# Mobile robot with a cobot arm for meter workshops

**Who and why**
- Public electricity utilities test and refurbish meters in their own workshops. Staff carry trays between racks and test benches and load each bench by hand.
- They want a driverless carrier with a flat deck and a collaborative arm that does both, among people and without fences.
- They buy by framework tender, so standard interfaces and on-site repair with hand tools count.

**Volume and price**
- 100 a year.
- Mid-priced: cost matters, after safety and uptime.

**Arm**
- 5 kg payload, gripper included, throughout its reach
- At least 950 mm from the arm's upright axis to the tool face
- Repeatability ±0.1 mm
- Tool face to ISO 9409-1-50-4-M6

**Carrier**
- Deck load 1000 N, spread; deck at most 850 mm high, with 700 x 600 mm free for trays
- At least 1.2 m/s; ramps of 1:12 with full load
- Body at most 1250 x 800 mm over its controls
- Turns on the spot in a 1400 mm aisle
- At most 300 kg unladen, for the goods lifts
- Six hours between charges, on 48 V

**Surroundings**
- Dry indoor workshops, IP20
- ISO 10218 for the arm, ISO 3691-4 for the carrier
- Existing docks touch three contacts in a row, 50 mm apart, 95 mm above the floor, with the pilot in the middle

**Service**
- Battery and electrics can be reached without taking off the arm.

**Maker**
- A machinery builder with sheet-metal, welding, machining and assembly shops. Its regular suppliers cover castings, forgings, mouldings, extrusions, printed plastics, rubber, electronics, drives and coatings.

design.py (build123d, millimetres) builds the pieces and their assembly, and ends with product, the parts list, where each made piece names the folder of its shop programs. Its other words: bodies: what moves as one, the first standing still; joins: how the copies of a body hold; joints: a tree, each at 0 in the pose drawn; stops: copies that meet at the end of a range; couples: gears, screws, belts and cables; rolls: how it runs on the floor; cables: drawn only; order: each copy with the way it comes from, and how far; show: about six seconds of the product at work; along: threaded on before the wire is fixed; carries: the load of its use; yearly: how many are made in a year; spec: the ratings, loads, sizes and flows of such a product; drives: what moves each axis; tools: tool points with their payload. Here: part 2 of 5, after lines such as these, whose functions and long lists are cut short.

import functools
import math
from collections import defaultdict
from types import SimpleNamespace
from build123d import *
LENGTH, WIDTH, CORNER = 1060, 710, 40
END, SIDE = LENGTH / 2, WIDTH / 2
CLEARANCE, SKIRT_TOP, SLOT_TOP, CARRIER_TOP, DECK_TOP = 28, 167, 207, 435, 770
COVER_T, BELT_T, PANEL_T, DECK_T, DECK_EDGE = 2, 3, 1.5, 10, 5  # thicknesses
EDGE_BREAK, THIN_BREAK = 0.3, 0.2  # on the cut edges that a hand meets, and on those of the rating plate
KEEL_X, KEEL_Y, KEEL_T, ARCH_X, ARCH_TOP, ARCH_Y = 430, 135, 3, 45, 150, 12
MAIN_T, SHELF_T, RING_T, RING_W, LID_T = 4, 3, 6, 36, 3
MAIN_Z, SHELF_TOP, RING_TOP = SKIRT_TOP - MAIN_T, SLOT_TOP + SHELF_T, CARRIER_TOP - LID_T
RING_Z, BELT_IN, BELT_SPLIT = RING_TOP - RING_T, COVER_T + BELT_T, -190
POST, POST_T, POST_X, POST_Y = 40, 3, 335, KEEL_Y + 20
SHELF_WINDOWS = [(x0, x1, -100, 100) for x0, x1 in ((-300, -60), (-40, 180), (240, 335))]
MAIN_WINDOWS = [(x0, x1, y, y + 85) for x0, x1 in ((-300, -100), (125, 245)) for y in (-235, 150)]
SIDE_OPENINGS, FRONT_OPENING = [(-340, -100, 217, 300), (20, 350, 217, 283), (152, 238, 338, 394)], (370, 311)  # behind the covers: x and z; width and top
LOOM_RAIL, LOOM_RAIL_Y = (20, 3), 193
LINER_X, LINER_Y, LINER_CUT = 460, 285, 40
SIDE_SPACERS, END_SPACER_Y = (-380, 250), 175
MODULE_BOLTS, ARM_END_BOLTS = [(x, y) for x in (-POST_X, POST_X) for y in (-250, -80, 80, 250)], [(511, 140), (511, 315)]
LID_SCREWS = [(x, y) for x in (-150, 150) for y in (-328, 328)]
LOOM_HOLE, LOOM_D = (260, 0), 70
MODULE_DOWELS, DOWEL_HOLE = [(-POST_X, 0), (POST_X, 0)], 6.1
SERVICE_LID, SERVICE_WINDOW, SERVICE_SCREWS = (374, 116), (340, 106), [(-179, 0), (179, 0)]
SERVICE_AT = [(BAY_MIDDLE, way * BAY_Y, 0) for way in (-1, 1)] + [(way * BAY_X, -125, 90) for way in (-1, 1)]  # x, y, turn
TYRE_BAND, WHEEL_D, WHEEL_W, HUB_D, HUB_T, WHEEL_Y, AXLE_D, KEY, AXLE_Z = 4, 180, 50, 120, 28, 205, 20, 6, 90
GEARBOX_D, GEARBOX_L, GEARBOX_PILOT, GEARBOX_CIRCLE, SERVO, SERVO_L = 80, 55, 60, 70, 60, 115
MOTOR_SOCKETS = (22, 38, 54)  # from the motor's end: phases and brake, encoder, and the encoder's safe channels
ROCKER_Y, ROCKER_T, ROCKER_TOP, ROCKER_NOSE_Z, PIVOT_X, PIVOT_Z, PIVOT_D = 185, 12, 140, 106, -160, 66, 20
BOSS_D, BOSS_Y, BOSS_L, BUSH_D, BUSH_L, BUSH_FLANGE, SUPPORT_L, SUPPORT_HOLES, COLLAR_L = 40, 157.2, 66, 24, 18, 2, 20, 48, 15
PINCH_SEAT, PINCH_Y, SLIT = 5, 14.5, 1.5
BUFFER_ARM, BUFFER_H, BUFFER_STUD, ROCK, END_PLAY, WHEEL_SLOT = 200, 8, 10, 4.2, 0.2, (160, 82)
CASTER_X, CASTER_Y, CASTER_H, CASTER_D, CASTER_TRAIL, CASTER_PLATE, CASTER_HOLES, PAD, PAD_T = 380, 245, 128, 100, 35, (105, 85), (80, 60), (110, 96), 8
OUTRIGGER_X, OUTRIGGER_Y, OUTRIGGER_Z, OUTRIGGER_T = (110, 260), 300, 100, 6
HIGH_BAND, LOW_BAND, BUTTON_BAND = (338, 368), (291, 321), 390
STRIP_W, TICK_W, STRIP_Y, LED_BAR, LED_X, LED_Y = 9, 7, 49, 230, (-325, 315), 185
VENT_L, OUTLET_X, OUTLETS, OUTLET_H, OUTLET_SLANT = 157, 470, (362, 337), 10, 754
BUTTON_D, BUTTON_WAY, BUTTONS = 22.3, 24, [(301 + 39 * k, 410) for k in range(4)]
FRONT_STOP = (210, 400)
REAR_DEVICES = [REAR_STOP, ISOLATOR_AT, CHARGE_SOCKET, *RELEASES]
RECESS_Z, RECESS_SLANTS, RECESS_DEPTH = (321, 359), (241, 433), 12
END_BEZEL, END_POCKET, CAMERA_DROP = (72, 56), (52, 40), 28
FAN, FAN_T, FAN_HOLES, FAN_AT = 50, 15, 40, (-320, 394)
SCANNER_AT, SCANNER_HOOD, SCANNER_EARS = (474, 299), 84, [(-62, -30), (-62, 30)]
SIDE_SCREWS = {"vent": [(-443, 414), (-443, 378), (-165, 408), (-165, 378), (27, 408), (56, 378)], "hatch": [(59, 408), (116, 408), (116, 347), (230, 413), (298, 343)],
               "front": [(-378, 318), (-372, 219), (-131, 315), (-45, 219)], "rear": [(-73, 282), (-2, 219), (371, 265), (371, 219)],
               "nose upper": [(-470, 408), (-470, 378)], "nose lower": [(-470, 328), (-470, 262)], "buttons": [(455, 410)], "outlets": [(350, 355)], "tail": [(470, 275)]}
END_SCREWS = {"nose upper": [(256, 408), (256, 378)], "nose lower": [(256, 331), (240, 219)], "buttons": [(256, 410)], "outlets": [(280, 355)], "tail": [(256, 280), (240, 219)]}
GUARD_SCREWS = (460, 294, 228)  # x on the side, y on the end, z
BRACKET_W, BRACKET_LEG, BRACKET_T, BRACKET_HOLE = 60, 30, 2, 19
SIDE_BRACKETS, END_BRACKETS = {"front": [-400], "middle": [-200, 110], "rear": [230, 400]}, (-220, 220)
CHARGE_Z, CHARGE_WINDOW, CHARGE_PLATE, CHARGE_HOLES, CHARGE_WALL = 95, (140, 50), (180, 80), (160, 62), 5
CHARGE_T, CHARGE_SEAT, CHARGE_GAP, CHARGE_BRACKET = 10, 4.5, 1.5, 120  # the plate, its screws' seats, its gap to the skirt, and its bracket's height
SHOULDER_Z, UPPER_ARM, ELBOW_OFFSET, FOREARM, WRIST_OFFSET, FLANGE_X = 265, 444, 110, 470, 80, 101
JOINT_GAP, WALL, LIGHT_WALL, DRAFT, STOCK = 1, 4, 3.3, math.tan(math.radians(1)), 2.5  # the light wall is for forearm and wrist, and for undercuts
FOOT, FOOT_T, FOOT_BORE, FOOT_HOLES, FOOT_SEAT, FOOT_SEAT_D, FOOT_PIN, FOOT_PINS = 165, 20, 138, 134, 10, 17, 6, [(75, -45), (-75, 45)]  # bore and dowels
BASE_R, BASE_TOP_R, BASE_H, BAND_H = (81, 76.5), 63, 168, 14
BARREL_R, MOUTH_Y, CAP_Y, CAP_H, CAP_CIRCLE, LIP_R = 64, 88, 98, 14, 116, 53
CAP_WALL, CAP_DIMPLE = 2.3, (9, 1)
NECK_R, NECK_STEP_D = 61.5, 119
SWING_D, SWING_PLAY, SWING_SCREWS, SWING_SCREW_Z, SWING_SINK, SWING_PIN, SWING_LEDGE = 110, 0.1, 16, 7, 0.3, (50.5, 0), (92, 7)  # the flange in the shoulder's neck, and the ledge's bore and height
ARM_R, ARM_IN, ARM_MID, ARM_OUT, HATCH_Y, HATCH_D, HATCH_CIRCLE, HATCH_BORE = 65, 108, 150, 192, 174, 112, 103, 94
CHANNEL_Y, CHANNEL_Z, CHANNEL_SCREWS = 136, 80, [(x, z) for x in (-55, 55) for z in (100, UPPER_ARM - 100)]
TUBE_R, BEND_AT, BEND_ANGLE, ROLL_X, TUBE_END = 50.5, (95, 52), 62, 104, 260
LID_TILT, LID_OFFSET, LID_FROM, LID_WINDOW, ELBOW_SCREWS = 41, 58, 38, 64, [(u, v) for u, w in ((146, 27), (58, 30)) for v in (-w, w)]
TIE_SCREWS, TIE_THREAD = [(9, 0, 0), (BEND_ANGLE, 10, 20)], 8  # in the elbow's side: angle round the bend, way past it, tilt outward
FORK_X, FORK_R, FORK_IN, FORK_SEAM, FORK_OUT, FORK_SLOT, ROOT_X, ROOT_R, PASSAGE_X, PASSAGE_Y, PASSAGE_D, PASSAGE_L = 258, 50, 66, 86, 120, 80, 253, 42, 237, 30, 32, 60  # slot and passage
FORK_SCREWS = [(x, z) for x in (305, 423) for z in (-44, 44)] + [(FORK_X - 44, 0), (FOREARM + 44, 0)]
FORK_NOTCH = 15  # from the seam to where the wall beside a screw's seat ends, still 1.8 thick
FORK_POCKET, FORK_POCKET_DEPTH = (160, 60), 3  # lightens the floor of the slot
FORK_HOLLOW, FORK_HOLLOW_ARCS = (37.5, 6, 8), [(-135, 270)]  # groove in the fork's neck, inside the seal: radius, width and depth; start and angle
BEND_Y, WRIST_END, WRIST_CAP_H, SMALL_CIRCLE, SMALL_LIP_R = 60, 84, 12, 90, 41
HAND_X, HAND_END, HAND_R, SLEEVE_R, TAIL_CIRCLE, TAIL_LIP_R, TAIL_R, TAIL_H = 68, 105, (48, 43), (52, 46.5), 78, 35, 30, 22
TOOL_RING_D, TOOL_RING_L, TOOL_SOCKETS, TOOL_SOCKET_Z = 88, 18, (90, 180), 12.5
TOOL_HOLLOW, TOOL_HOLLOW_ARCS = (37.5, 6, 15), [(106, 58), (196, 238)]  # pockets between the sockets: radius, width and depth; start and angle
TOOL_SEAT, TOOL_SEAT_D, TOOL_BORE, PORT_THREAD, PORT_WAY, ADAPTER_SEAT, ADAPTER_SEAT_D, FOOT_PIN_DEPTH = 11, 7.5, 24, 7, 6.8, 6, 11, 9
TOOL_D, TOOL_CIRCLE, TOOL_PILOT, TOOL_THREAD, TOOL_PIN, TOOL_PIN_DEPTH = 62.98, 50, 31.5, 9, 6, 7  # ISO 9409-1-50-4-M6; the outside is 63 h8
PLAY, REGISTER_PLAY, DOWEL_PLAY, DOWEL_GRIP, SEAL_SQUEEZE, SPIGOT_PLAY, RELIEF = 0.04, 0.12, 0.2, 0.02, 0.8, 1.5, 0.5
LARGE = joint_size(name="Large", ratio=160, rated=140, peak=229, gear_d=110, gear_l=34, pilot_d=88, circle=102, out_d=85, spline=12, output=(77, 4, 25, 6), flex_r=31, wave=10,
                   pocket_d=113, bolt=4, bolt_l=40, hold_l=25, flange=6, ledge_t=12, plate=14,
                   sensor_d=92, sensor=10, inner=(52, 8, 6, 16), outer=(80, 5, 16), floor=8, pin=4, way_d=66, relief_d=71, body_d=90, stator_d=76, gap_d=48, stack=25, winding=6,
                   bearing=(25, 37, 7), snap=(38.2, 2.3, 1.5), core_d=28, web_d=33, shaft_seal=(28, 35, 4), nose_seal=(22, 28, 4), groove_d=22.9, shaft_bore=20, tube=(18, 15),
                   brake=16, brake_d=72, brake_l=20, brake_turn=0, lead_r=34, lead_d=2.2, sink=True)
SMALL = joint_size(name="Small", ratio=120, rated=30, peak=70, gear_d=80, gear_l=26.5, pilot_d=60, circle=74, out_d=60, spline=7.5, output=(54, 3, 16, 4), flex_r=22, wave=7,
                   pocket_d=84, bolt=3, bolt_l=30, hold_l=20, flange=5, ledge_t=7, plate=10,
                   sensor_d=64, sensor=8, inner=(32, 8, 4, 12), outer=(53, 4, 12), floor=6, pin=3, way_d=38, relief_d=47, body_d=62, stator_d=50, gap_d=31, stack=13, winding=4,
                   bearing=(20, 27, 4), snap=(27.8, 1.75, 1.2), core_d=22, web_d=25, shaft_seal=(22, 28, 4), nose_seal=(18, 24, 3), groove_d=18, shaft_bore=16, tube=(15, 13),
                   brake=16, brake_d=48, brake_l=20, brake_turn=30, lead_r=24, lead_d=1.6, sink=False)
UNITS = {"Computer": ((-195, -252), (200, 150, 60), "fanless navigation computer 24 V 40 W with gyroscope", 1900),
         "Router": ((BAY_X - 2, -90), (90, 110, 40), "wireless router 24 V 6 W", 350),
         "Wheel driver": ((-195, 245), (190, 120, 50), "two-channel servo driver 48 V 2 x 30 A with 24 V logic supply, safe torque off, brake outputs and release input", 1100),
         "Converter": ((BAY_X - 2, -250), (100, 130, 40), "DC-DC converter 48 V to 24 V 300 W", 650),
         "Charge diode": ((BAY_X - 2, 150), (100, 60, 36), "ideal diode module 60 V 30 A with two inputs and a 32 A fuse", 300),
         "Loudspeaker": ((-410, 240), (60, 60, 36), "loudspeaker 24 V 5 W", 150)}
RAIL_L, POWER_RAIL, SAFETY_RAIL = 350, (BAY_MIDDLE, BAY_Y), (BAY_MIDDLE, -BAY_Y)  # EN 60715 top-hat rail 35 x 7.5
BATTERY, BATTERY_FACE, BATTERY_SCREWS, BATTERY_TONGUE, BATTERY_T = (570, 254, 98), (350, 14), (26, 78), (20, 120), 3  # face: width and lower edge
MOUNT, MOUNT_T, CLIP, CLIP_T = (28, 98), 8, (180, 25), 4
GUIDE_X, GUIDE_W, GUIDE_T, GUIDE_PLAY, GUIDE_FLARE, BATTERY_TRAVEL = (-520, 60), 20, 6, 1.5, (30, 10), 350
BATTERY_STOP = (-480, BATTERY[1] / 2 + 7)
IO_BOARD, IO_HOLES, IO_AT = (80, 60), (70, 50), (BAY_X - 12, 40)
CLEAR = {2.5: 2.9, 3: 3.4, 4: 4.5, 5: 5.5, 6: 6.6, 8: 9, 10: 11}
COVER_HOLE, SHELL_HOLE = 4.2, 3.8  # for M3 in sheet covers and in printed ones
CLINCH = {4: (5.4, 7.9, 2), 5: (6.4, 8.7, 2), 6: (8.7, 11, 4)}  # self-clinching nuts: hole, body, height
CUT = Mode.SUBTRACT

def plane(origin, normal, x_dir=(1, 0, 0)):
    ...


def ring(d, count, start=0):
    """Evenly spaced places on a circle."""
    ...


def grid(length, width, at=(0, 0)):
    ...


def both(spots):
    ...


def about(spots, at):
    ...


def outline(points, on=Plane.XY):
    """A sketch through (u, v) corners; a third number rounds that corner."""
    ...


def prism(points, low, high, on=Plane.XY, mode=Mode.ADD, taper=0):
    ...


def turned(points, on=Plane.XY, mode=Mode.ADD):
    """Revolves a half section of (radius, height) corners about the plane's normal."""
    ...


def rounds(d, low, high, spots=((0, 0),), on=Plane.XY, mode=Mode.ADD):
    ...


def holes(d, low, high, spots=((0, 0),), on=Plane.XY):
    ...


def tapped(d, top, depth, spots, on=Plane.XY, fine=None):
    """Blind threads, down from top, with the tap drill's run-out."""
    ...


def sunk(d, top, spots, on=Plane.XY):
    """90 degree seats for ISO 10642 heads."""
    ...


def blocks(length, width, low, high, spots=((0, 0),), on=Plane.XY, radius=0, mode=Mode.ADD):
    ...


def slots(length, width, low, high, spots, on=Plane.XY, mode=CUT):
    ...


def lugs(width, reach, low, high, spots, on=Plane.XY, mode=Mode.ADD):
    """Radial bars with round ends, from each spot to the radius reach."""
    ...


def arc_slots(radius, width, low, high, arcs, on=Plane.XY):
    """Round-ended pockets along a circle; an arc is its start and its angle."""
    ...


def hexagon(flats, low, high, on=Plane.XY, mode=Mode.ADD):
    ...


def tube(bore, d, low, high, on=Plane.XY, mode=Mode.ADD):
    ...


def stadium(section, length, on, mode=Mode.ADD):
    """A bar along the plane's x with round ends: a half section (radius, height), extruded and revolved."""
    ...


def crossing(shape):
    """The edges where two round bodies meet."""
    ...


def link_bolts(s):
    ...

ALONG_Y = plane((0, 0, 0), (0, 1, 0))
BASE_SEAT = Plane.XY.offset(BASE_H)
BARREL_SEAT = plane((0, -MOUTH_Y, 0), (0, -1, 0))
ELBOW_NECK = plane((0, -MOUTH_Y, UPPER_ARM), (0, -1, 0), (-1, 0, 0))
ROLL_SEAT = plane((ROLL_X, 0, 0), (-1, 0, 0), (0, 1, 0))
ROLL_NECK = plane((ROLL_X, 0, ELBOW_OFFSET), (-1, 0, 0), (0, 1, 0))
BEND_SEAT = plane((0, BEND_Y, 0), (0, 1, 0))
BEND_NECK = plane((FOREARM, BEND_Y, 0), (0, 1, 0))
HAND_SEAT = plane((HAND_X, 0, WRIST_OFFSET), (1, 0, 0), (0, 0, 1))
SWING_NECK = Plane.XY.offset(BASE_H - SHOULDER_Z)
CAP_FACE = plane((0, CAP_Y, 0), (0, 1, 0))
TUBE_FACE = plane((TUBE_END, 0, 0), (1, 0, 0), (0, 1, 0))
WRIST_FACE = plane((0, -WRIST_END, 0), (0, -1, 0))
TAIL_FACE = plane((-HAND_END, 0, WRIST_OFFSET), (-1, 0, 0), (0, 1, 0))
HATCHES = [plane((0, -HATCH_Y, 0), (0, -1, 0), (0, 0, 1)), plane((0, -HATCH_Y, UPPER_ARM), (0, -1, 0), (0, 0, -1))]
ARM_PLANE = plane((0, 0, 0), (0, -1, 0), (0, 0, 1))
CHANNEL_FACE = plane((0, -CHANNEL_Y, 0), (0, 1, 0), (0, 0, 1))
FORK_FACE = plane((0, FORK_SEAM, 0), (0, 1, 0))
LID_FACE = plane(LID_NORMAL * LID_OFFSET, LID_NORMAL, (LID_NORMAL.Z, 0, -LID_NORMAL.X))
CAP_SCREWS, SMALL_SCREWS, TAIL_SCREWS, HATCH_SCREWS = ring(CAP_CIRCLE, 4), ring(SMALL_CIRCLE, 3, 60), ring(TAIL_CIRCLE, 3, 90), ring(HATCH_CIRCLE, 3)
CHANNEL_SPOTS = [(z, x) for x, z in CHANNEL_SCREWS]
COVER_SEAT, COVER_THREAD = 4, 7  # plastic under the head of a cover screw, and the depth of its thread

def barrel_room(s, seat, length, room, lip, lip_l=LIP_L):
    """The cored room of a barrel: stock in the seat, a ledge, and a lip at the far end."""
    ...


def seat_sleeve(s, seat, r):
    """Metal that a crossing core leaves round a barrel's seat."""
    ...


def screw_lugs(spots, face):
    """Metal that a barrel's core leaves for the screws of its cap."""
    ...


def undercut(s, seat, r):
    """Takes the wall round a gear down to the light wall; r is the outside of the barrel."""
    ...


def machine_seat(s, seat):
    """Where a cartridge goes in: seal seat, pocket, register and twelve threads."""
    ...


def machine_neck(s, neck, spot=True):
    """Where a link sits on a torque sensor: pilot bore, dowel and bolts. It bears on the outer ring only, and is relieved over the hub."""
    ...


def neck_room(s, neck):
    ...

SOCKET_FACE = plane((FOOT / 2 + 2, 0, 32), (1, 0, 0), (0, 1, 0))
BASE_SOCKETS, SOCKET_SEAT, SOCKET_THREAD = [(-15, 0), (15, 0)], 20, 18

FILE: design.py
@functools.cache
def base_skin():
    with BuildPart() as part:
        turned([(0, 0), (FOOT, 0), (FOOT, FOOT_T), (BASE_R[0], FOOT_T, 3), (BASE_R[1], BASE_H - 12, 14), (BASE_TOP_R, BASE_H - 1), (BASE_TOP_R - 0.1, BASE_H), (0, BASE_H)])
        prism([(*p, 8) for p in grid(FOOT, FOOT)[:2] + grid(FOOT, FOOT)[:1:-1]], 0, BASE_H, taper=1.2, mode=Mode.INTERSECT)
        for x0, x1, half, height in ((70, FOOT / 2 + 5, 32, 46), (-FOOT / 2 - 0.5, -70, 22, 46)):  # socket boss and label pad
            prism([(x0, -half, 3), (x1, -half, 3), (x1, half, 3), (x0, half, 3)], 0, height, taper=1.5)
    return part.part


@functools.cache
def base_room():
    with BuildPart() as part:
        barrel_room(LARGE, BASE_SEAT, BASE_H, (BASE_R[1] - WALL - 1, BASE_R[0] - WALL - 2), FOOT_BORE / 2, 10)
        sleeve, wall, low = LARGE.pocket_d / 2 + WALL + 0.5, BASE_R[1] - WALL - 1, -LARGE.ledge - LARGE.ledge_t
        turned([(sleeve, low - 4), (wall, low - 4), (wall, -14, 3), (sleeve, -8, 2)], BASE_SEAT)  # gallery round the seat, for even walls
    return part.part


def make_base():
    with BuildPart() as part:
        add(base_skin())
        add(base_room(), mode=CUT)
        machine_seat(LARGE, BASE_SEAT)
        holes(CLEAR[10], 0, FOOT_T, grid(FOOT_HOLES, FOOT_HOLES))
        holes(FOOT_SEAT_D, FOOT_SEAT, FOOT_T + 1, grid(FOOT_HOLES, FOOT_HOLES))
        holes(FOOT_PIN + 0.03, 0, FOOT_PIN_DEPTH, FOOT_PINS)
        holes(SOCKET_SEAT, 0, 5, BASE_SOCKETS, SOCKET_FACE)
        holes(12, -SOCKET_THREAD, 0, BASE_SOCKETS, SOCKET_FACE)
    return part.part


def make_socket(d, length, proud):
    """Round M8 or M12 panel socket with its dust cap."""
    with BuildPart() as part:
        rounds(d, -length, 0)
        hexagon(d + 2, 0, 2.5)
        turned([(0, 2.5), (d / 2 + 0.5, 2.5), (d / 2 + 0.5, proud, 1), (0, proud)])
    return part.part


SWING_TOP, SWING_PIN_DEPTH = LARGE.sensor + LARGE.floor, 6


def swing_seats(d):
    """Round the neck, facing outward from the diameter d."""
    return [plane((x, y, SWING_SCREW_Z), (x, y, 0), (0, 0, 1)) for x, y in ring(d, SWING_SCREWS, 180 / SWING_SCREWS)]


def swing_screw_seats():
    return [Plane(SWING_NECK.location * seat.location) for seat in swing_seats(NECK_STEP_D - 2 * SWING_SINK)]


def swing_flange_section():
    s, r, way = LARGE, (SWING_D - SWING_PLAY) / 2, LARGE.way_d / 2
    pilot, relief = (s.sensor_d + PLAY) / 2, s.sensor + RELIEF
    return [(pilot + 0.5, JOINT_GAP), (r - 0.3, JOINT_GAP), (r, JOINT_GAP + 0.3), (r, SWING_TOP - 1), (r - 1, SWING_TOP), (way + 1, SWING_TOP), (way, SWING_TOP - 1), (way, relief),
            (s.relief_d / 2, relief), (s.relief_d / 2, s.sensor), (pilot, s.sensor), (pilot, JOINT_GAP + 0.5)]


def make_swing_flange():
    """It is bolted to the sensor of axis 1 from above, in the open."""
    with BuildPart() as part:
        turned(swing_flange_section())
        machine_neck(LARGE, Plane.XY, spot=False)
        holes(LARGE.pin - DOWEL_GRIP, SWING_TOP - SWING_PIN_DEPTH, SWING_TOP, [SWING_PIN])
        for seat in swing_seats(SWING_D):
            holes(4, (LARGE.sensor_d - SWING_D) / 2 - 1, 1, on=seat)
    return part.part


@functools.cache
def shoulder_skin():
    with BuildPart() as part:
        rounds(2 * BARREL_R, -MOUTH_Y, CAP_Y, on=ALONG_Y)
        rounds(2 * NECK_R, SWING_NECK.origin.Z + JOINT_GAP, 0)
        fillet(crossing(part), 12)
    return part.part


@functools.cache
def shoulder_room():
    cored, (bore, height) = SWING_D / 2 - STOCK, SWING_LEDGE
    with BuildPart() as part:
        turned([(0, JOINT_GAP), (cored, JOINT_GAP), (cored, SWING_TOP - STOCK, 2), (bore / 2, SWING_TOP - STOCK), (bore / 2, SWING_TOP + height), (NECK_R - WALL - 1, SWING_TOP + height, 3),
                (NECK_R - WALL - 1, SHOULDER_Z - BASE_H - 10), (0, SHOULDER_Z - BASE_H - 10)], SWING_NECK)
        seat_sleeve(LARGE, BARREL_SEAT, BARREL_R - 1.5)
        barrel_room(LARGE, BARREL_SEAT, MOUTH_Y + CAP_Y, (BARREL_R - WALL,) * 2, LIP_R, 10)
    return part.part


def make_shoulder():
    """Its neck stands on the swing flange, clocked by a dowel, and is screwed to it from all round, under the band."""
    r = SWING_D / 2
    with BuildPart() as part:
        add(shoulder_skin())
        add(shoulder_room(), mode=CUT)
        machine_seat(LARGE, BARREL_SEAT)
        tapped(3, 0, COVER_THREAD, CAP_SCREWS, CAP_FACE)
        turned([(0, JOINT_GAP), (r + 0.5, JOINT_GAP), (r, JOINT_GAP + 0.5), (r, SWING_TOP), (0, SWING_TOP)], SWING_NECK, CUT)
        holes(LARGE.pin + DOWEL_PLAY, SWING_TOP, SWING_TOP + SWING_LEDGE[1] + 1, [SWING_PIN], SWING_NECK)
        tube(NECK_STEP_D, 2 * BARREL_R, 0, JOINT_GAP + BAND_H, SWING_NECK, CUT)
        for seat in swing_screw_seats():
            holes(CLEAR[4], -6, 0, on=seat)
            sunk(4, 0, [(0, 0)], seat)
    return part.part


def screwed_cover(skin, room, spots, on):
    """A printed shell with bosses and sunk seats for its M3 screws."""
    with BuildPart() as hollow:
        add(room)
        holes(10.5, -5, 50, spots, on)
    with BuildPart() as part:
        add(skin)
        add(hollow.part, mode=CUT)
        holes(SHELL_HOLE, -1, COVER_SEAT, spots, on)
        holes(6.5, COVER_SEAT, 50, spots, on)
    return part.part


def dome(r, height, edge):
    return [(0, 0), (r, 0), (r - 0.4, height * 0.62, edge), (r * 0.5, height, 2.2 * r), (0, height)]


def make_cap(r, height, spots, lip):
    spigot = lip - SPIGOT_PLAY
    with BuildPart() as skin:
        turned(dome(r, height, height / 3))
    with BuildPart() as part:
        add(skin.part)
        turned([(0, 0), (spigot - 2, 0), (spigot - 2, height * 0.62 - 1.2), (r * 0.5, height - CAP_WALL), (0, height - CAP_WALL)], mode=CUT)
        tube(2 * spigot - 4, 2 * spigot, -3, 0)
        holes(CLEAR[3], 0, COVER_SEAT, spots)
        holes(6.5, COVER_SEAT, height, spots)
        turned([(0, height - CAP_DIMPLE[1]), (CAP_DIMPLE[0] / 2 - 1, height - CAP_DIMPLE[1]), (CAP_DIMPLE[0] / 2, height), (0, height)], mode=CUT)
        for x, y in spots:  # the seats open toward the rim
            prism([(k * x - j * y * 3.25 / math.hypot(x, y), k * y + j * x * 3.25 / math.hypot(x, y)) for k, j in ((1, 1), (1.3, 1), (1.3, -1), (1, -1))], COVER_SEAT, height, mode=CUT)
    return part.part


def arm_section(wall=0):
    r, inner, outer = ARM_R - wall, ARM_IN + wall, ARM_OUT - wall
    return [(0, inner), (r - 0.8, inner, 38 - wall), (r, ARM_MID), (r - 0.8, outer - 4, 24 - wall), (12, outer), (0, outer)]


@functools.cache
def upper_arm_skin():
    with BuildPart() as part:
        stadium(arm_section(), UPPER_ARM, ARM_PLANE)
        for neck in (BARREL_SEAT, ELBOW_NECK):
            turned([(0, JOINT_GAP), (BARREL_R - 2.2, JOINT_GAP), (BARREL_R - 1.2, ARM_MID - MOUTH_Y), (0, ARM_MID - MOUTH_Y)], neck)
        joins = [e for e in part.edges() if -ARM_MID + 5 < e.position_at(0.5).Y < 1 - ARM_IN and all(abs(min(math.hypot(p.X, p.Z), math.hypot(p.X, p.Z - UPPER_ARM)) - BARREL_R + 1.7) < 0.6 for p in (e @ 0, e @ 0.5, e @ 1)) and e.geom_type != GeomType.LINE]
        fillet(joins, 12)
    return part.part


def channel(mode, play=0):
    """The stretch between the necks that the inner cover fills."""
    low, high = CHANNEL_Z + play, UPPER_ARM - CHANNEL_Z - play
    prism([(low + 2, 0), (high - 2, 0), (high, 40), (low, 40)], -80, 80, plane((0, -CHANNEL_Y, 0), (-1, 0, 0), (0, 0, 1)), mode)


@functools.cache
def upper_arm_room():
    with BuildPart() as part:
        stadium(arm_section(WALL), UPPER_ARM, ARM_PLANE)
        blocks(UPPER_ARM - 2 * CHANNEL_Z + 2 * WALL, 200, -WALL - 1, 50, [(UPPER_ARM / 2, 0)], CHANNEL_FACE, mode=CUT)
        for hatch in HATCHES:
            holes(HATCH_D + 12, -9, 30, on=hatch)
        for neck, hatch in zip((BARREL_SEAT, ELBOW_NECK), HATCHES):
            neck_room(LARGE, neck)
            rounds(2 * BARREL_R - 20, LARGE.sensor + LARGE.floor + 1.5, ARM_MID - MOUTH_Y, on=neck)
            rounds(HATCH_BORE, -20, 20, on=hatch)
        tube(LARGE.sensor_d + 9, 2 * (BARREL_R - 2.2 - WALL), JOINT_GAP + 5, ARM_MID - MOUTH_Y - 10, ELBOW_NECK)  # gallery round the pilot
    return part.part


def make_upper_arm():
    with BuildPart() as part:
        add(upper_arm_skin())
        channel(CUT)
        add(upper_arm_room(), mode=CUT)
        for neck, hatch in zip((BARREL_SEAT, ELBOW_NECK), HATCHES):
            machine_neck(LARGE, neck)
            holes(HATCH_D, 0, 30, on=hatch)
            tapped(3, 0, COVER_THREAD, HATCH_SCREWS, hatch)
        holes(3, -WALL - 2, 0, CHANNEL_SPOTS, CHANNEL_FACE)
        seats = part.faces().filter_by(GeomType.CYLINDER).filter_by(lambda f: f.radius == HATCH_D / 2)
        fillet(seats.edges().filter_by(lambda e: e.bounding_box().max.Y < -HATCH_Y - 1), EDGE_BREAK)  # the mouths of the hatches' seats
    return part.part


def make_inner_cover():
    with BuildPart() as skin:
        stadium(arm_section(), UPPER_ARM, ARM_PLANE)
        channel(Mode.INTERSECT, 1.3)
    with BuildPart() as room:
        stadium(arm_section(1.8), UPPER_ARM, ARM_PLANE)
        channel(Mode.INTERSECT, 3.1)
    return screwed_cover(skin.part, room.part, CHANNEL_SPOTS, CHANNEL_FACE)


def make_arm_hatch():
    hatch = HATCHES[0]
    with BuildPart() as part:
        stadium(arm_section(), UPPER_ARM, ARM_PLANE)
        rounds(HATCH_D - 1, 0, 30, on=hatch, mode=Mode.INTERSECT)
        turned([(0, 0), (HATCH_BORE / 2 - 1, 0), (HATCH_BORE / 2 - 1, 8), (34, 13.5), (12, 15.8), (0, 15.8)], hatch, CUT)
        holes(CLEAR[3], 0, COVER_SEAT, HATCH_SCREWS, hatch)
        holes(6.5, COVER_SEAT, 30, HATCH_SCREWS, hatch)
    return part.part


def elbow_pipe(r, front, reach, wall=0):
    """The bend from the forearm's neck down toward axis 3."""
    x, z = BEND_AT
    bend = Axis((x, 0, z), (0, -1, 0))
    with BuildSketch(plane((x, 0, ELBOW_OFFSET), (-1, 0, 0), (0, 0, 1))) as mouth:
        Circle(r)
        if wall:
            Circle(r - wall, mode=CUT)
    revolve(mouth.sketch, bend, BEND_ANGLE)
    if front > x:
        extrude(mouth.sketch, x - front)
    extrude(mouth.sketch.rotate(bend, BEND_ANGLE), reach)


def tie_seats():
    """Two screws in the side of the bend; their tips carry the ties of the harness."""
    seats = []
    for angle, past, tilt in TIE_SCREWS:
        out = Vector(0, 0, 1).rotate(Axis.Y, -angle)
        along, normal = out.cross(Vector(0, 1, 0)), Vector(0, math.cos(math.radians(tilt)), 0) + out * math.sin(math.radians(tilt))
        seats.append(plane(Vector(BEND_AT[0], 0, BEND_AT[1]) + out * (ELBOW_OFFSET - BEND_AT[1]) + along * past + normal * TUBE_R, normal, along))
    return seats


def drafted_barrel(r, low, high, body, blend, on=ALONG_Y):
    """A barrel along y, drafted both ways from y = 0 and blended into a body that is symmetric about that plane."""
    reach = max(-low, high)
    with BuildPart() as part:
        add(body)
        turned([(0, -reach), (r + reach * DRAFT, -reach), (r - reach * DRAFT, reach), (0, reach)], on)
        fillet(crossing(part), blend)
        split(bisect_by=on)
        mirror(about=on)
        blocks(600, 600, low, high, on=on, mode=Mode.INTERSECT)
    return part.part


@functools.cache
def elbow_skin():
    with BuildPart() as pipe:
        elbow_pipe(TUBE_R, ROLL_X - JOINT_GAP, 80)
    return drafted_barrel(BARREL_R + 1, -MOUTH_Y, CAP_Y, pipe.part, 16)


@functools.cache
def elbow_room():
    floor = SMALL.sensor + SMALL.floor + 1.5
    with BuildPart() as part:
        elbow_pipe(TUBE_R - WALL, ROLL_X - JOINT_GAP - 5, 70)
        holes(SMALL.sensor_d + 9, 0, floor, on=ROLL_NECK)
        for seat in tie_seats():
            holes(9, -TIE_THREAD, 0, on=seat)
        blocks(400, 200, -8, 100, on=LID_FACE, mode=CUT)
        seat_sleeve(LARGE, BARREL_SEAT, BARREL_R)
        barrel_room(LARGE, BARREL_SEAT, MOUTH_Y + CAP_Y, (BARREL_R + 0.3 - WALL, BARREL_R - 0.6 - WALL), LIP_R)
        screw_lugs(CAP_SCREWS, CAP_FACE)
        neck_room(SMALL, ROLL_NECK)
        rounds(LID_WINDOW, floor, 150, on=ROLL_NECK)
    return part.part


def above_lid(mode, play=0):
    blocks(200, 150, 0, 100, [(LID_FROM + play + 100, 0)], LID_FACE, mode=mode)


def make_elbow():
    with BuildPart() as part:
        add(elbow_skin())
        above_lid(CUT)
        add(elbow_room(), mode=CUT)
        machine_seat(LARGE, BARREL_SEAT)
        undercut(LARGE, BARREL_SEAT, BARREL_R - 0.6)
        machine_neck(SMALL, ROLL_NECK)
        tapped(3, 0, COVER_THREAD, CAP_SCREWS, CAP_FACE)
        tapped(3, 0, COVER_THREAD, ELBOW_SCREWS, LID_FACE)
        for seat in tie_seats():
            holes(3, -TIE_THREAD, 0, on=seat)
            sunk(3, 0, [(0, 0)], seat)
    return part.part


def make_elbow_cover():
    with BuildPart() as bosses:
        elbow_pipe(TUBE_R - 1, 0, 70)
        rounds(10.5, -5, 50, ELBOW_SCREWS, LID_FACE, Mode.INTERSECT)
    with BuildPart() as part:
        elbow_pipe(TUBE_R, ROLL_X - JOINT_GAP, 80, 2)
        add(bosses.part)
        above_lid(Mode.INTERSECT, 0.4)
        holes(CLEAR[3], -1, COVER_SEAT, ELBOW_SCREWS, LID_FACE)
        holes(6.5, COVER_SEAT, 50, ELBOW_SCREWS, LID_FACE)
    return part.part


FORK_PLANE = plane((FORK_X, 0, 0), (0, 1, 0))
FORK_FLOOR = BEND_Y + SMALL.sensor + SMALL.floor
FORK_POCKET_X = FOREARM - SMALL.sensor_d / 2 - 6 - FORK_POCKET[0] / 2
PASSAGE_FACE = plane((PASSAGE_X, FORK_SEAM, 0), (0, 1, 0), (0, 0, 1))


@functools.cache
def forearm_skin():
    with BuildPart() as part:
        rounds(2 * TUBE_R, ROLL_X, TUBE_END + 90, on=plane((0, 0, 0), (1, 0, 0), (0, -1, 0)))
        rounds(2 * ROOT_R, 0, FORK_SEAM - 1, [(ROOT_X, 0)], ALONG_Y)
        fillet(crossing(part), 20)
        x, y = TUBE_END, FORK_IN + 1
        for way in (1, -1):  # the tube's end sweeps into the fork
            extrude(outline([(x, -70), (x + 120, -70), (x + 120, y), (x, y, 14)]), 70, dir=(0, 0.03, way), mode=CUT)
        stadium([(0, FORK_IN), (4, FORK_IN), (FORK_R - 1, FORK_IN + 3, 14), (FORK_R, FORK_SEAM), (0, FORK_SEAM)], FOREARM - FORK_X, FORK_PLANE)
        rounds(2 * FORK_R - 1, JOINT_GAP, FORK_SEAM - BEND_Y, on=BEND_NECK)
    return part.part


@functools.cache
def forearm_room():
    with BuildPart() as part:
        barrel_room(SMALL, ROLL_SEAT, TUBE_END - ROLL_X, (TUBE_R - LIGHT_WALL,) * 2, SMALL_LIP_R, 4)
        screw_lugs(SMALL_SCREWS, TUBE_FACE)
    return part.part


def make_forearm():
    with BuildPart() as part:
        add(forearm_skin())
        add(forearm_room(), mode=CUT)
        machine_seat(SMALL, ROLL_SEAT)
        undercut(SMALL, ROLL_SEAT, TUBE_R - 0.6)
        machine_neck(SMALL, BEND_NECK, spot=False)
        holes(SMALL.way_d, 0, 30, on=BEND_NECK)
        arc_slots(*FORK_HOLLOW[:2], 0, JOINT_GAP + FORK_HOLLOW[2], FORK_HOLLOW_ARCS, BEND_NECK)
        slots(FOREARM - FORK_X + FORK_SLOT, FORK_SLOT, FORK_FLOOR - FORK_SEAM, 0, [((FOREARM + FORK_X) / 2, 0)], FORK_FACE)
        slots(*FORK_POCKET, FORK_FLOOR - FORK_POCKET_DEPTH - FORK_SEAM, 0, [(FORK_POCKET_X, 0)], FORK_FACE)
        slots(PASSAGE_L, PASSAGE_D, PASSAGE_Y - FORK_SEAM, 0, [(0, 0)], PASSAGE_FACE)
        tapped(3, 0, COVER_THREAD, FORK_SCREWS, FORK_FACE)
        tapped(3, 0, COVER_THREAD, SMALL_SCREWS, TUBE_FACE)
    return part.part


def make_tube_cover():
    with BuildPart() as part:
        turned([(0, -2), (SMALL_LIP_R - SPIGOT_PLAY, -2), (SMALL_LIP_R - SPIGOT_PLAY, 0), (TUBE_R - 0.5, 0), (TUBE_R - 0.5, 4, 2), (0, 4)])
        holes(2 * (SMALL_LIP_R - SPIGOT_PLAY) - 4.4, -2, 1.5)
        holes(CLEAR[3], -2, 4, SMALL_SCREWS)
        sunk(3, 4, SMALL_SCREWS)
    return part.part


def fork_section(wall=0):
    return [(0, FORK_SEAM), (FORK_R - wall, FORK_SEAM), (FORK_R - wall, FORK_OUT - 3 - wall, 24 - wall), (8, FORK_OUT - wall), (0, FORK_OUT - wall)]


def make_fork_cover():
    with BuildPart() as skin:
        stadium(fork_section(), FOREARM - FORK_X, FORK_PLANE)
    with BuildPart() as room:
        stadium(fork_section(1.8), FOREARM - FORK_X, FORK_PLANE)
    with BuildPart() as part:
        add(screwed_cover(skin.part, room.part, FORK_SCREWS, FORK_FACE))
        for x, z in FORK_SCREWS:  # where the crown would leave a feather edge beside a seat, the seat opens toward the rim
            spine = min(max(x, FORK_X), FOREARM)
            lugs(6.5, FORK_R + 5, FORK_NOTCH, FORK_OUT, [(x - spine, z)], FORK_FACE.shift_origin((spine, FORK_SEAM, 0)), CUT)
    return part.part


def hand_cone(radii, mode=Mode.ADD, past=0):
    turned([(0, past), (radii[0], past), (radii[1], -HAND_X - HAND_END - past), (0, -HAND_X - HAND_END - past)], HAND_SEAT, mode)


@functools.cache
def wrist_skin():
    with BuildPart() as hand:
        hand_cone(HAND_R)
    return drafted_barrel(TUBE_R + 0.5, -WRIST_END, BEND_Y, hand.part, 9)


@functools.cache
def wrist_room():
    with BuildPart() as bend:
        barrel_room(SMALL, BEND_SEAT, BEND_Y + WRIST_END, (TUBE_R - LIGHT_WALL, TUBE_R - 1 - LIGHT_WALL), SMALL_LIP_R)
        screw_lugs(SMALL_SCREWS, WRIST_FACE)
        seat_sleeve(SMALL, HAND_SEAT, HAND_R[0] - 1)
    behind = SMALL.ledge + SMALL.ledge_t
    x, y = HAND_X - behind - 1, BEND_Y - behind - 1
    with BuildPart() as part:
        barrel_room(SMALL, HAND_SEAT, HAND_X + HAND_END, (HAND_R[0] - 1.3 - LIGHT_WALL, HAND_R[1] + 0.1 - LIGHT_WALL), TAIL_LIP_R)
        screw_lugs(TAIL_SCREWS, TAIL_FACE)
        seat_sleeve(SMALL, BEND_SEAT, TUBE_R - 0.6)
        add(bend.part)
        prism([(-28, -28, 20), (x, -28, 16), (x, y, 8), (-28, y, 16)], 25, WRIST_OFFSET - 25)  # cable way between the barrels
    return part.part


def make_wrist():
    with BuildPart() as part:
        add(wrist_skin())
        add(wrist_room(), mode=CUT)
        machine_seat(SMALL, BEND_SEAT)
        undercut(SMALL, BEND_SEAT, TUBE_R - 0.6)
        machine_seat(SMALL, HAND_SEAT)
        undercut(SMALL, HAND_SEAT, HAND_R[0] - 1)
        tapped(3, 0, COVER_THREAD, SMALL_SCREWS, WRIST_FACE)
        tapped(3, 0, COVER_THREAD, TAIL_SCREWS, TAIL_FACE)
    return part.part


def make_wrist_shell():
    """One half of the cover round axis 6; a land at each end is bonded to the barrel."""
    with BuildPart() as part:
        hand_cone(SLEEVE_R)
        chamfer(part.edges().filter_by(GeomType.CIRCLE), 1.5)
        hand_cone((HAND_R[0] + 0.15, HAND_R[1] + 0.15), CUT)
        hand_cone((SLEEVE_R[0] - 1.8, SLEEVE_R[1] - 1.3), CUT, -8)
        holes(2 * TUBE_R + 24, -80, 80, on=ALONG_Y)
        split(bisect_by=ALONG_Y.offset(0.2))
    return part.part


TAIL_BUTTONS = [(-13, 0), (13, 0)]


def make_tail_cap():
    """Closes axis 6; carries the status ring, clear of the screws, and the two lead-through buttons."""
    r = SLEEVE_R[1] - 1.5
    with BuildPart() as part:
        turned([(TAIL_LIP_R - 2, 0), (r, 0), (r - 1, 8, 2), (TAIL_R, 8), (TAIL_R, TAIL_H, 3), (0, TAIL_H), (0, TAIL_H - 2), (TAIL_R - 2, TAIL_H - 2), (TAIL_R - 2, 6), (TAIL_LIP_R - 2, 6)])
        holes(CLEAR[3], 0, COVER_SEAT, TAIL_SCREWS)
        holes(6.5, COVER_SEAT, 9, TAIL_SCREWS)
        holes(12, TAIL_H - 4, TAIL_H, TAIL_BUTTONS)
        holes(4, -TAIL_R - 1, 0, [(0, 11)], Plane.XZ)
    return part.part


def make_tail_button():
    with BuildPart() as part:
        turned([(0, -9), (5.95, -9), (5.95, 0), (7.5, 0), (7.5, 1.5), (5, 1.5), (5, 2.5, 0.8), (0, 2.5)])
    return part.part


TOOL_FACE = FLANGE_X - HAND_X
TOOL_PORTS = [plane((x, y, TOOL_SOCKET_Z), (x, y, 0), (0, 0, 1)) for x, y in (ring(TOOL_RING_D - 2, 1, a)[0] for a in TOOL_SOCKETS)]


def tool_flange_section():
    pilot, step, plug, relief = (SMALL.sensor_d + PLAY) / 2, JOINT_GAP + TOOL_RING_L, TOOL_FACE - 11, SMALL.sensor + RELIEF
    return [(pilot + 0.5, JOINT_GAP), (TOOL_RING_D / 2, JOINT_GAP), (TOOL_RING_D / 2, step - 1), (TOOL_RING_D / 2 - 1, step), (TOOL_D / 2, step), (TOOL_D / 2, TOOL_FACE - 0.5), (TOOL_D / 2 - 0.5, TOOL_FACE),
            (TOOL_PILOT / 2 + 0.5, TOOL_FACE), (TOOL_PILOT / 2, TOOL_FACE - 0.5), (TOOL_PILOT / 2, TOOL_FACE - 6), (TOOL_BORE / 2, TOOL_FACE - 6), (TOOL_BORE / 2, plug), (SMALL.way_d / 2, plug), (SMALL.way_d / 2, relief),
            (SMALL.relief_d / 2, relief), (SMALL.relief_d / 2, SMALL.sensor), (pilot, SMALL.sensor), (pilot, JOINT_GAP + 0.5)]


def make_tool_flange():
    with BuildPart() as part:
        turned(tool_flange_section())
        machine_neck(SMALL, Plane.XY, spot=False)
        arc_slots(*TOOL_HOLLOW[:2], 0, JOINT_GAP + TOOL_HOLLOW[2], TOOL_HOLLOW_ARCS)
        holes(TOOL_SEAT_D, TOOL_FACE - TOOL_SEAT, TOOL_FACE, link_bolts(SMALL))
        holes(CLEAR[4], SMALL.sensor, TOOL_FACE, link_bolts(SMALL))
        tapped(6, TOOL_FACE, TOOL_THREAD, ring(TOOL_CIRCLE, 4, 45))
        holes(TOOL_PIN, TOOL_FACE - TOOL_PIN_DEPTH, TOOL_FACE, ring(TOOL_CIRCLE, 1))
        for port in TOOL_PORTS:
            holes(12, 0, 2, on=port)
            tapped(8, 0, PORT_THREAD, [(0, 0)], port, 1)
            holes(PORT_WAY, -TOOL_RING_D / 2, 0, on=port)
    return part.part


def make_flange_plug():
    with BuildPart() as part:
        rounds(TOOL_BORE + 1.8, -5, 0)  # drawn free
    return part.part


# ======== Chassis. Plates lie on z = 0; bent pieces stand about the body's centre line.

SIDE_VIEW = Plane.XZ
END_VIEW = Plane.YZ


def plan(inset, low, high, mode=Mode.ADD):
    """The body's outline, drawn in by inset."""
    blocks(LENGTH - 2 * inset, WIDTH - 2 * inset, low, high, radius=CORNER - inset, mode=mode)


def support_holes(at, on=Plane.XY):
    holes(PIVOT_D + 2, -SIDE, SIDE, [at], on)
    holes(CLEAR[6], -SIDE, SIDE, about(support_bolts(), at), on)


def support_bolts():
    return both([(SUPPORT_HOLES / 2, 0)])


def make_keel():
    height, t = SLOT_TOP - CLEARANCE, KEEL_T
    with BuildPart() as part:
        prism([(-KEEL_Y, height), (-KEEL_Y, 0, 2 * t), (KEEL_Y, 0, 2 * t), (KEEL_Y, height), (KEEL_Y - t, height), (KEEL_Y - t, t, t), (t - KEEL_Y, t, t), (t - KEEL_Y, height)], -KEEL_X, KEEL_X, END_VIEW)
        top = ARCH_TOP - CLEARANCE
        for low, high in ((ARCH_Y, SIDE), (-SIDE, -ARCH_Y)):  # motor arches
            prism([(-ARCH_X, -1), (ARCH_X, -1), (ARCH_X, top, 15), (-ARCH_X, top, 15)], low, high, SIDE_VIEW, CUT)
        blocks(ROCKER_T + 0.4, MAIN_Z - ROCKER_NOSE_Z + 0.4, -SIDE, SIDE, [(CASTER_X, (MAIN_Z + ROCKER_NOSE_Z) / 2 - CLEARANCE)], SIDE_VIEW, mode=CUT)  # the caster beam passes through
        support_holes((PIVOT_X, PIVOT_Z - CLEARANCE), SIDE_VIEW)
    return part.part


def make_bulkhead():
    """Closes an end of the keel; the charging cables pass through the rear one."""
    half, height, floor = KEEL_Y - KEEL_T, SLOT_TOP - CLEARANCE - KEEL_T, CLEARANCE + KEEL_T
    with BuildPart() as part:
        prism([(-half, 0, 4), (half, 0, 4), (half, height), (-half, height)], 0, KEEL_T)
        slots(150, 70, 0, KEEL_T, [(0, CHARGE_Z - floor)])
    return part.part


def make_caster_beam():
    """Drawn in (y, z). It passes through the keel, under the main plate; each end is stepped over the pad of a rear caster."""
    step, inner, outer = CASTER_H + PAD_T, CASTER_Y - PAD[1] / 2, CASTER_Y + PAD[1] / 2 - 6
    half = [(inner, ROCKER_NOSE_Z, 6), (inner, step), (outer, step), (outer, MAIN_Z)]
    with BuildPart() as part:
        prism(half + [(-y, *rest) for y, *rest in half[::-1]], 0, ROCKER_T)
    return part.part


CHARGE_DEPTH = PANEL_T + CHARGE_GAP + CHARGE_T


def make_charging_bracket():
    """A channel that takes the push of the dock into the keel's walls. Origin: the middle of the face that carries the charging plate."""
    t, half, leg = KEEL_T, CHARGE_BRACKET / 2, KEEL_X + CHARGE_DEPTH - END
    with BuildPart() as part:
        prism([(-half, leg), (-half, 0, 2 * t), (half, 0, 2 * t), (half, leg), (half - t, leg), (half - t, -t, t), (t - half, -t, t), (t - half, leg)], -KEEL_Y, KEEL_Y, END_VIEW)
        blocks(*CHARGE_WINDOW, -t, 0, radius=6, mode=CUT)
        holes(4, -t, 0, grid(*CHARGE_HOLES))
    return part.part


def battery_bolts():
    return both([(POST_Y, z) for z in BATTERY_SCREWS])


def make_battery_mount():
    """On the face of a front post; the battery's front plate is screwed to it."""
    with BuildPart() as part:
        blocks(*MOUNT, 0, MOUNT_T, [(0, MOUNT[1] / 2)])
        holes(6, 0, MOUNT_T, [(0, z) for z in BATTERY_SCREWS])
    return part.part


def make_battery_clip():
    """Stands on the shelf; the battery's tongue slides under it."""
    with BuildPart() as part:
        blocks(*CLIP, 0, CLIP_T, [(0, CLIP[1] / 2)])
        blocks(BATTERY_TONGUE[1] + 10, 2 * (BATTERY_T + 0.8), 0, CLIP_T, mode=CUT)
    return part.part

def make_battery_guide():
    """Lies on the shelf beside the battery, flared at its mouth and notched round the post; it carries a stop screw."""
    (x0, x1), y, (lead, flare) = GUIDE_X, BATTERY[1] / 2 + GUIDE_PLAY, GUIDE_FLARE
    with BuildPart() as part:
        prism([(x0, y + flare), (x0 + lead, y), (x1, y), (x1, y + GUIDE_W), (x0, y + GUIDE_W)], 0, GUIDE_T)
        blocks(POST + MOUNT_T + 2, POST + 1, 0, GUIDE_T, [(-POST_X - MOUNT_T / 2, POST_Y)], mode=CUT)
        holes(6, 0, GUIDE_T, [BATTERY_STOP])
    return part.part


def battery_stops():
    return [(BATTERY_STOP[0], way * BATTERY_STOP[1]) for way in (-1, 1)]


def frame_windows(windows, t):
    for x0, x1, y0, y1 in windows:
        blocks(x1 - x0, y1 - y0, 0, t, [((x0 + x1) / 2, (y0 + y1) / 2)], radius=15, mode=CUT)


def bracket_seats(panel):
    """Where the brackets of a skirt panel sit: on its inner face, x along it, y inward."""
    y, x = SIDE - PANEL_T, END - PANEL_T
    seats = [Location((at, way * y, MAIN_Z), (0, 0, 180 * (way > 0))) for at in SIDE_BRACKETS[panel] for way in (-1, 1)]
    way = {"front": -1, "middle": 0, "rear": 1}[panel]
    return seats + [Location((way * x, at, MAIN_Z), (0, 0, 90 * way)) for at in END_BRACKETS if way]


def skirt_screws():
    return [tuple((seat * Pos(0, BRACKET_HOLE)).position)[:2] for panel in SIDE_BRACKETS for seat in bracket_seats(panel)]


def buffer_spots():
    return [(PIVOT_X + arm, way * (ROCKER_Y + ROCKER_T / 2)) for arm in (-BUFFER_ARM, BUFFER_ARM) for way in (-1, 1)]


def make_main_plate():
    with BuildPart() as part:
        plan(PANEL_T + 0.5, 0, MAIN_T)
        blocks(2 * KEEL_X + 0.4, 2 * KEEL_Y + 0.4, 0, MAIN_T, mode=CUT)
        blocks(*WHEEL_SLOT, 0, MAIN_T, [(0, way * (WHEEL_Y - 4 + WHEEL_SLOT[1] / 2)) for way in (-1, 1)], radius=8, mode=CUT)  # a wheel slides off its shaft in it
        frame_windows(MAIN_WINDOWS, MAIN_T)
        holes(5.5, 0, MAIN_T, skirt_screws())
        holes(4, 0, MAIN_T, buffer_spots())
    return part.part


def make_outrigger():
    """A rib under the main plate; a jack goes under its lower edge."""
    reach, height = OUTRIGGER_Y - KEEL_Y, MAIN_Z - OUTRIGGER_Z
    with BuildPart() as part:
        prism([(0, 0), (reach - 30, 0), (reach, height - 12), (reach, height), (0, height)], 0, OUTRIGGER_T)
    return part.part


def make_caster_pad():
    with BuildPart() as part:
        blocks(*PAD, 0, PAD_T, radius=6)
        holes(8, 0, PAD_T, grid(*CASTER_HOLES))
    return part.part


def make_box_tube(size, wall, length):
    with BuildPart() as part:
        blocks(size, size, 0, length, radius=2 * wall)
        blocks(size - 2 * wall, size - 2 * wall, 0, length, radius=wall, mode=CUT)
    return part.part


def make_liner_post():
    height = SLOT_TOP - SKIRT_TOP
    with BuildPart() as part:
        add(make_box_tube(POST, POST_T, height))
        holes(3, 0, POST, [(0, height / 2)], SIDE_VIEW)
    return part.part


def scanner_seats():
    x, y = SCANNER_AT
    return [Location((-x, -y, SHELF_TOP), (0, 0, 225)), Location((x, y, SHELF_TOP), (0, 0, 45))]


def unit_bolts(name):
    (x, y), (length, *_), *_ = UNITS[name]
    return [(x + way * (length / 2 + 6), y) for way in (-1, 1)]


def rail_bolts(at):
    return [(at[0] + way * (RAIL_L / 2 - 8), at[1]) for way in (-1, 1)]


def shelf_nuts():
    """The places of the clinch nuts, by thread."""
    return {4: [p for name in UNITS for p in unit_bolts(name)] + rail_bolts(POWER_RAIL) + rail_bolts(SAFETY_RAIL),
            5: [tuple((seat * Pos(*ear)).position)[:2] for seat in scanner_seats() for ear in SCANNER_EARS]}


def make_shelf():
    with BuildPart() as part:
        plan(BELT_IN, 0, SHELF_T)
        frame_windows(SHELF_WINDOWS, SHELF_T)
        blocks(POST + 0.6, POST + 3, 0, SHELF_T, grid(2 * POST_X - 0.6, 2 * POST_Y), mode=CUT)  # across, the holes take up the play of the bent keel
        holes(10, 0, SHELF_T, skirt_screws())  # for a driver
        holes(8, 0, SHELF_T, battery_stops())
        for seat in scanner_seats():
            holes(SCANNER_HOOD + 1, -SHELF_TOP, 0, on=Plane(seat))
        for d, spots in shelf_nuts().items():
            holes(CLINCH[d][0], 0, SHELF_T, spots)
        holes(3, 0, SHELF_T, grid(*IO_HOLES, IO_AT))
    return part.part


def make_top_ring():
    with BuildPart() as part:
        plan(BELT_IN, 0, RING_T)
        x, y, bar = END - BELT_IN - RING_W, SIDE - BELT_IN - RING_W, POST / 2 + 7
        for x0, x1 in ((-x, -POST_X - bar), (bar - POST_X, POST_X - bar), (POST_X + bar, x)):
            blocks(x1 - x0, 2 * y, 0, RING_T, [((x0 + x1) / 2, 0)], radius=20, mode=CUT)
        holes(6, 0, RING_T, MODULE_BOLTS + ARM_END_BOLTS)
        holes(4, 0, RING_T, LID_SCREWS)
        holes(6 - DOWEL_GRIP, 0, RING_T, MODULE_DOWELS)
    return part.part


def make_flat_bar(length):
    with BuildPart() as part:
        blocks(*LOOM_RAIL, 0, length)
    return part.part


def service_seats():
    return [Location((x, y, 0), (0, 0, turn)) for x, y, turn in SERVICE_AT]


def service_screws():
    return [tuple((seat * Pos(*spot)).position)[:2] for seat in service_seats() for spot in SERVICE_SCREWS]


def make_service_lid():
    """Closes a window over the electrics; it is reached through the cabinet's doors."""
    with BuildPart() as part:
        blocks(*SERVICE_LID, 0, COVER_T, radius=15)
        holes(CLEAR[4] + 0.5, 0, COVER_T, SERVICE_SCREWS)
    return part.part


def make_top_plate():
    with BuildPart() as part:
        plan(COVER_T + 0.5, 0, LID_T)
        holes(CLEAR[6] + 1, 0, LID_T, MODULE_BOLTS + ARM_END_BOLTS)
        holes(CLEAR[4] + 0.5, 0, LID_T, LID_SCREWS)
        holes(LOOM_D, 0, LID_T, [LOOM_HOLE])
        holes(CLINCH[6][1] + 3, 0, LID_T, controller_bolts())
        holes(8, 0, LID_T, MODULE_DOWELS)
        for seat in service_seats():
            blocks(*SERVICE_WINDOW, 0, LID_T, on=Plane(seat), radius=10, mode=CUT)
        holes(CLINCH[4][0], 0, LID_T, service_screws())
    return part.part


def wrap(way, inset, t, leg):
    """A sheet round one end of the body; leg is the outline of its legs, seen from the side, from the lower free corner to the upper."""
    far = way * (END + 1)
    plan(inset, leg[0][1], leg[-1][1])
    plan(inset + t, leg[0][1], leg[-1][1], CUT)
    prism([(far, leg[0][1]), *leg, (far, leg[-1][1])], -SIDE - 1, SIDE + 1, SIDE_VIEW, Mode.INTERSECT)


def end_face(way):
    """Draws on an end in (y, z); depths run along +x."""
    return END_VIEW.offset(way * END)


def side_face(way):
    """Draws on a side in (x, z); depths run along -y."""
    return SIDE_VIEW.offset(-way * SIDE)


def slant(total, z):
    return total - z, z


def camera_z(way):
    return (HIGH_BAND if way < 0 else LOW_BAND)[1] - CAMERA_DROP


def strip_z(way):
    return sum(HIGH_BAND if way < 0 else LOW_BAND) / 2


def outlet_outlines():
    return [[slant(OUTLET_SLANT, z), (OUTLET_X, z), (OUTLET_X, z + OUTLET_H), slant(OUTLET_SLANT, z + OUTLET_H)] for z in OUTLETS]


def recess_outline(grow=0):
    (low, high), (left, right) = RECESS_Z, RECESS_SLANTS
    side = grow * math.sqrt(2)
    return [slant(left - side, low - grow), slant(right + side, low - grow), slant(right + side, high + grow), slant(left - side, high + grow)]


def cover_screw_spots(way):
    """Threads of one half of the belt: on each side, then on its end."""
    sides = [p for spots in SIDE_SCREWS.values() for p in spots if way * (p[0] - BELT_SPLIT) > 0]
    ends = both([p for name, spots in END_SCREWS.items() if name.startswith("nose") == (way < 0) for p in spots])
    return sides, ends


def make_belt(way):
    """Half of the dark wall that carries the covers, the lights and the cameras."""
    sides, ends = cover_screw_spots(way)
    with BuildPart() as part:
        wrap(way, COVER_T, BELT_T, [(BELT_SPLIT, SLOT_TOP), (BELT_SPLIT, RING_TOP)])
        holes(3, -SIDE, SIDE, sides, SIDE_VIEW)
        holes(3, -9, 9, ends + [(way * GUARD_SCREWS[1], GUARD_SCREWS[2])], end_face(way))
        holes(3, -9, 9, [(way * GUARD_SCREWS[0], GUARD_SCREWS[2])], side_face(way))
        slots(LED_BAR - 20, 5, -SIDE, SIDE, [(LED_X[way > 0], strip_z(way))], SIDE_VIEW)
        slots(LED_BAR - 20, 5, -9, 9, both([(LED_Y, strip_z(way))]), end_face(way))
        blocks(END_BEZEL[0] - 7, END_POCKET[1] + 6, -9, 9, [(0, camera_z(way))], end_face(way), 2, CUT)
        holes(BUTTON_WAY, -9, 9, [FRONT_STOP] if way < 0 else REAR_DEVICES, end_face(way))
        for x0, x1, z0, z1 in SIDE_OPENINGS:
            blocks(x1 - x0, z1 - z0, -SIDE, SIDE, [((x0 + x1) / 2, (z0 + z1) / 2)], SIDE_VIEW, 12, CUT)
        if way < 0:
            holes(FAN - 4, -SIDE, SIDE, [FAN_AT], SIDE_VIEW)
            holes(4, -SIDE, SIDE, grid(FAN_HOLES, FAN_HOLES, FAN_AT), SIDE_VIEW)
            blocks(FRONT_OPENING[0], 2 * (FRONT_OPENING[1] - SLOT_TOP), -9, 9, [(0, SLOT_TOP)], end_face(way), 3, CUT)  # the battery's way out
        else:
            prism(recess_outline(3), -SIDE, SIDE, SIDE_VIEW, CUT)
            for points in outlet_outlines():
                prism(points, -SIDE, SIDE, SIDE_VIEW, CUT)
            holes(BUTTON_WAY, -9, 9, BUTTONS, side_face(-1))
    return part.part


def make_slot_liner():
    """Black wall behind the scanner slot: one side and one end, with a cut corner for the scanner."""
    t, x, y, cut, lean = PANEL_T, LINER_X, LINER_Y, LINER_CUT, PANEL_T * math.tan(math.pi / 8)
    start, height = (1 - x, cut - y - 1), SLOT_TOP - SKIRT_TOP - 1
    with BuildPart() as part:
        prism([start, (cut - x, -y, 2 * t), (x, -y, 2 * t), (x, y - cut - 2), (x - t, y - cut - 2), (x - t, t - y, t), (cut - x + lean, t - y, t), (start[0] + t / math.sqrt(2), start[1] + t / math.sqrt(2))], 0, height)
        holes(COVER_HOLE, y - 5, y + 5, [(at, height / 2) for at in SIDE_SPACERS], SIDE_VIEW)
        holes(COVER_HOLE, x - 5, x + 5, [(END_SPACER_Y, height / 2)], END_VIEW)
    return part.part


# ======== Running gear. The rocker is drawn in (x, z) about its pivot.

def gearbox_bolts():
    return ring(GEARBOX_CIRCLE, 4, 45)


def make_rocker():
    """Its nose passes over the caster's wheel; the pad is welded to its side."""
    axle, top, foot = (-PIVOT_X, AXLE_Z - PIVOT_Z), ROCKER_TOP - PIVOT_Z, ROCKER_NOSE_Z - PIVOT_Z
    caster, tail = -CASTER_X - PIVOT_X, axle[0] + 54
    nose, haunch = caster - PAD[0] / 2, caster + CASTER_TRAIL + CASTER_D / 2
    with BuildPart() as part:
        prism([(nose, foot), (haunch, foot, 20), (-30, -30, 20), (tail, -30, 30), (tail, top, 8), (nose, top, 8)], 0, ROCKER_T)
        holes(BOSS_D + 0.4, 0, ROCKER_T)
        holes(GEARBOX_PILOT + 0.4, 0, ROCKER_T, [axle])
        holes(CLEAR[6], 0, ROCKER_T, about(gearbox_bolts(), axle))
        holes(56, 0, ROCKER_T, [(axle[0] / 2, 22)])
    return part.part


def pivot_boss_section(bore=BUSH_D):
    return [(bore / 2, 0), (BOSS_D / 2 - 1, 0), (BOSS_D / 2, 1), (BOSS_D / 2, BOSS_L - 1), (BOSS_D / 2 - 1, BOSS_L), (bore / 2, BOSS_L)]


def make_pivot_boss():
    with BuildPart() as part:
        turned(pivot_boss_section())
    return part.part


def make_pivot_bush():
    with BuildPart() as part:
        turned([(PIVOT_D / 2 + 0.03, BUSH_FLANGE), (14, BUSH_FLANGE), (14, 0), (BUSH_D / 2 + 0.03, 0), (BUSH_D / 2 + 0.03, -BUSH_L), (PIVOT_D / 2 + 0.03, -BUSH_L)])
    return part.part


PIVOT_HALF, SUPPORT_T = 244, 8


def pinch_seat(z):
    """Where the screw that draws a slit hub shut bears."""
    return plane((PINCH_SEAT, PINCH_Y, z), (1, 0, 0), (0, 1, 0))


def slit(length, z):
    blocks(SLIT, 22, 0, length, [(0, 11)], mode=CUT)
    holes(4, -20, 0, on=pinch_seat(z))
    holes(CLEAR[4], -PINCH_SEAT, 0, on=pinch_seat(z))
    holes(8, 0, 15, on=pinch_seat(z))


def make_shaft_support():
    with BuildPart() as part:
        slots(SUPPORT_HOLES + 12, 22, 0, SUPPORT_T, [(0, 0)], mode=Mode.ADD)
        rounds(36, 0, SUPPORT_L)
        holes(PIVOT_D, 0, SUPPORT_L)
        holes(7, 0, SUPPORT_T, support_bolts())
        slit(SUPPORT_L, SUPPORT_L - COLLAR_L / 2)
    return part.part


def make_shaft_collar():
    with BuildPart() as part:
        tube(PIVOT_D, 40, 0, COLLAR_L)
        slit(COLLAR_L, COLLAR_L / 2)
    return part.part


def make_buffer():
    with BuildPart() as part:
        turned([(0, -BUFFER_H), (6, -BUFFER_H, 2), (7.5, 0), (2, 0), (2, BUFFER_STUD), (0, BUFFER_STUD)])
    return part.part


def make_gear_motor():
    """Origin: the gearbox's mounting face."""
    with BuildPart() as part:
        rounds(GEARBOX_D, -GEARBOX_L, 0)
        rounds(GEARBOX_PILOT, 0, 5)
        blocks(SERVO, SERVO, -GEARBOX_L - SERVO_L, -GEARBOX_L, radius=8)
        blocks(24, 14, MOTOR_SOCKETS[0] - 12 - GEARBOX_L - SERVO_L, MOTOR_SOCKETS[-1] + 12 - GEARBOX_L - SERVO_L, [(0, SERVO / 2 + 5)], radius=3)
        holes(6, -14, 0, gearbox_bolts())
        holes(AXLE_D + 5.05, -40, 5)
        holes(AXLE_D + 20.05, -32.05, -7.95)
    return part.part


HUB_Z = WHEEL_Y - ROCKER_Y


def make_gear_motor_shaft():
    with BuildPart() as part:
        rounds(AXLE_D + 5, -39, HUB_Z - 3)
        rounds(AXLE_D + 20, -32, -8)
        rounds(AXLE_D + 8, HUB_Z - 5, HUB_Z)
        rounds(AXLE_D - 0.02, 0, HUB_Z + HUB_T - 1)
        blocks(KEY, KEY - 0.04, HUB_Z + 1, HUB_Z + HUB_T - 3, [(AXLE_D / 2 - 0.5, 0)])
        holes(6, HUB_Z + HUB_T - 17, HUB_Z + HUB_T)
    return part.part
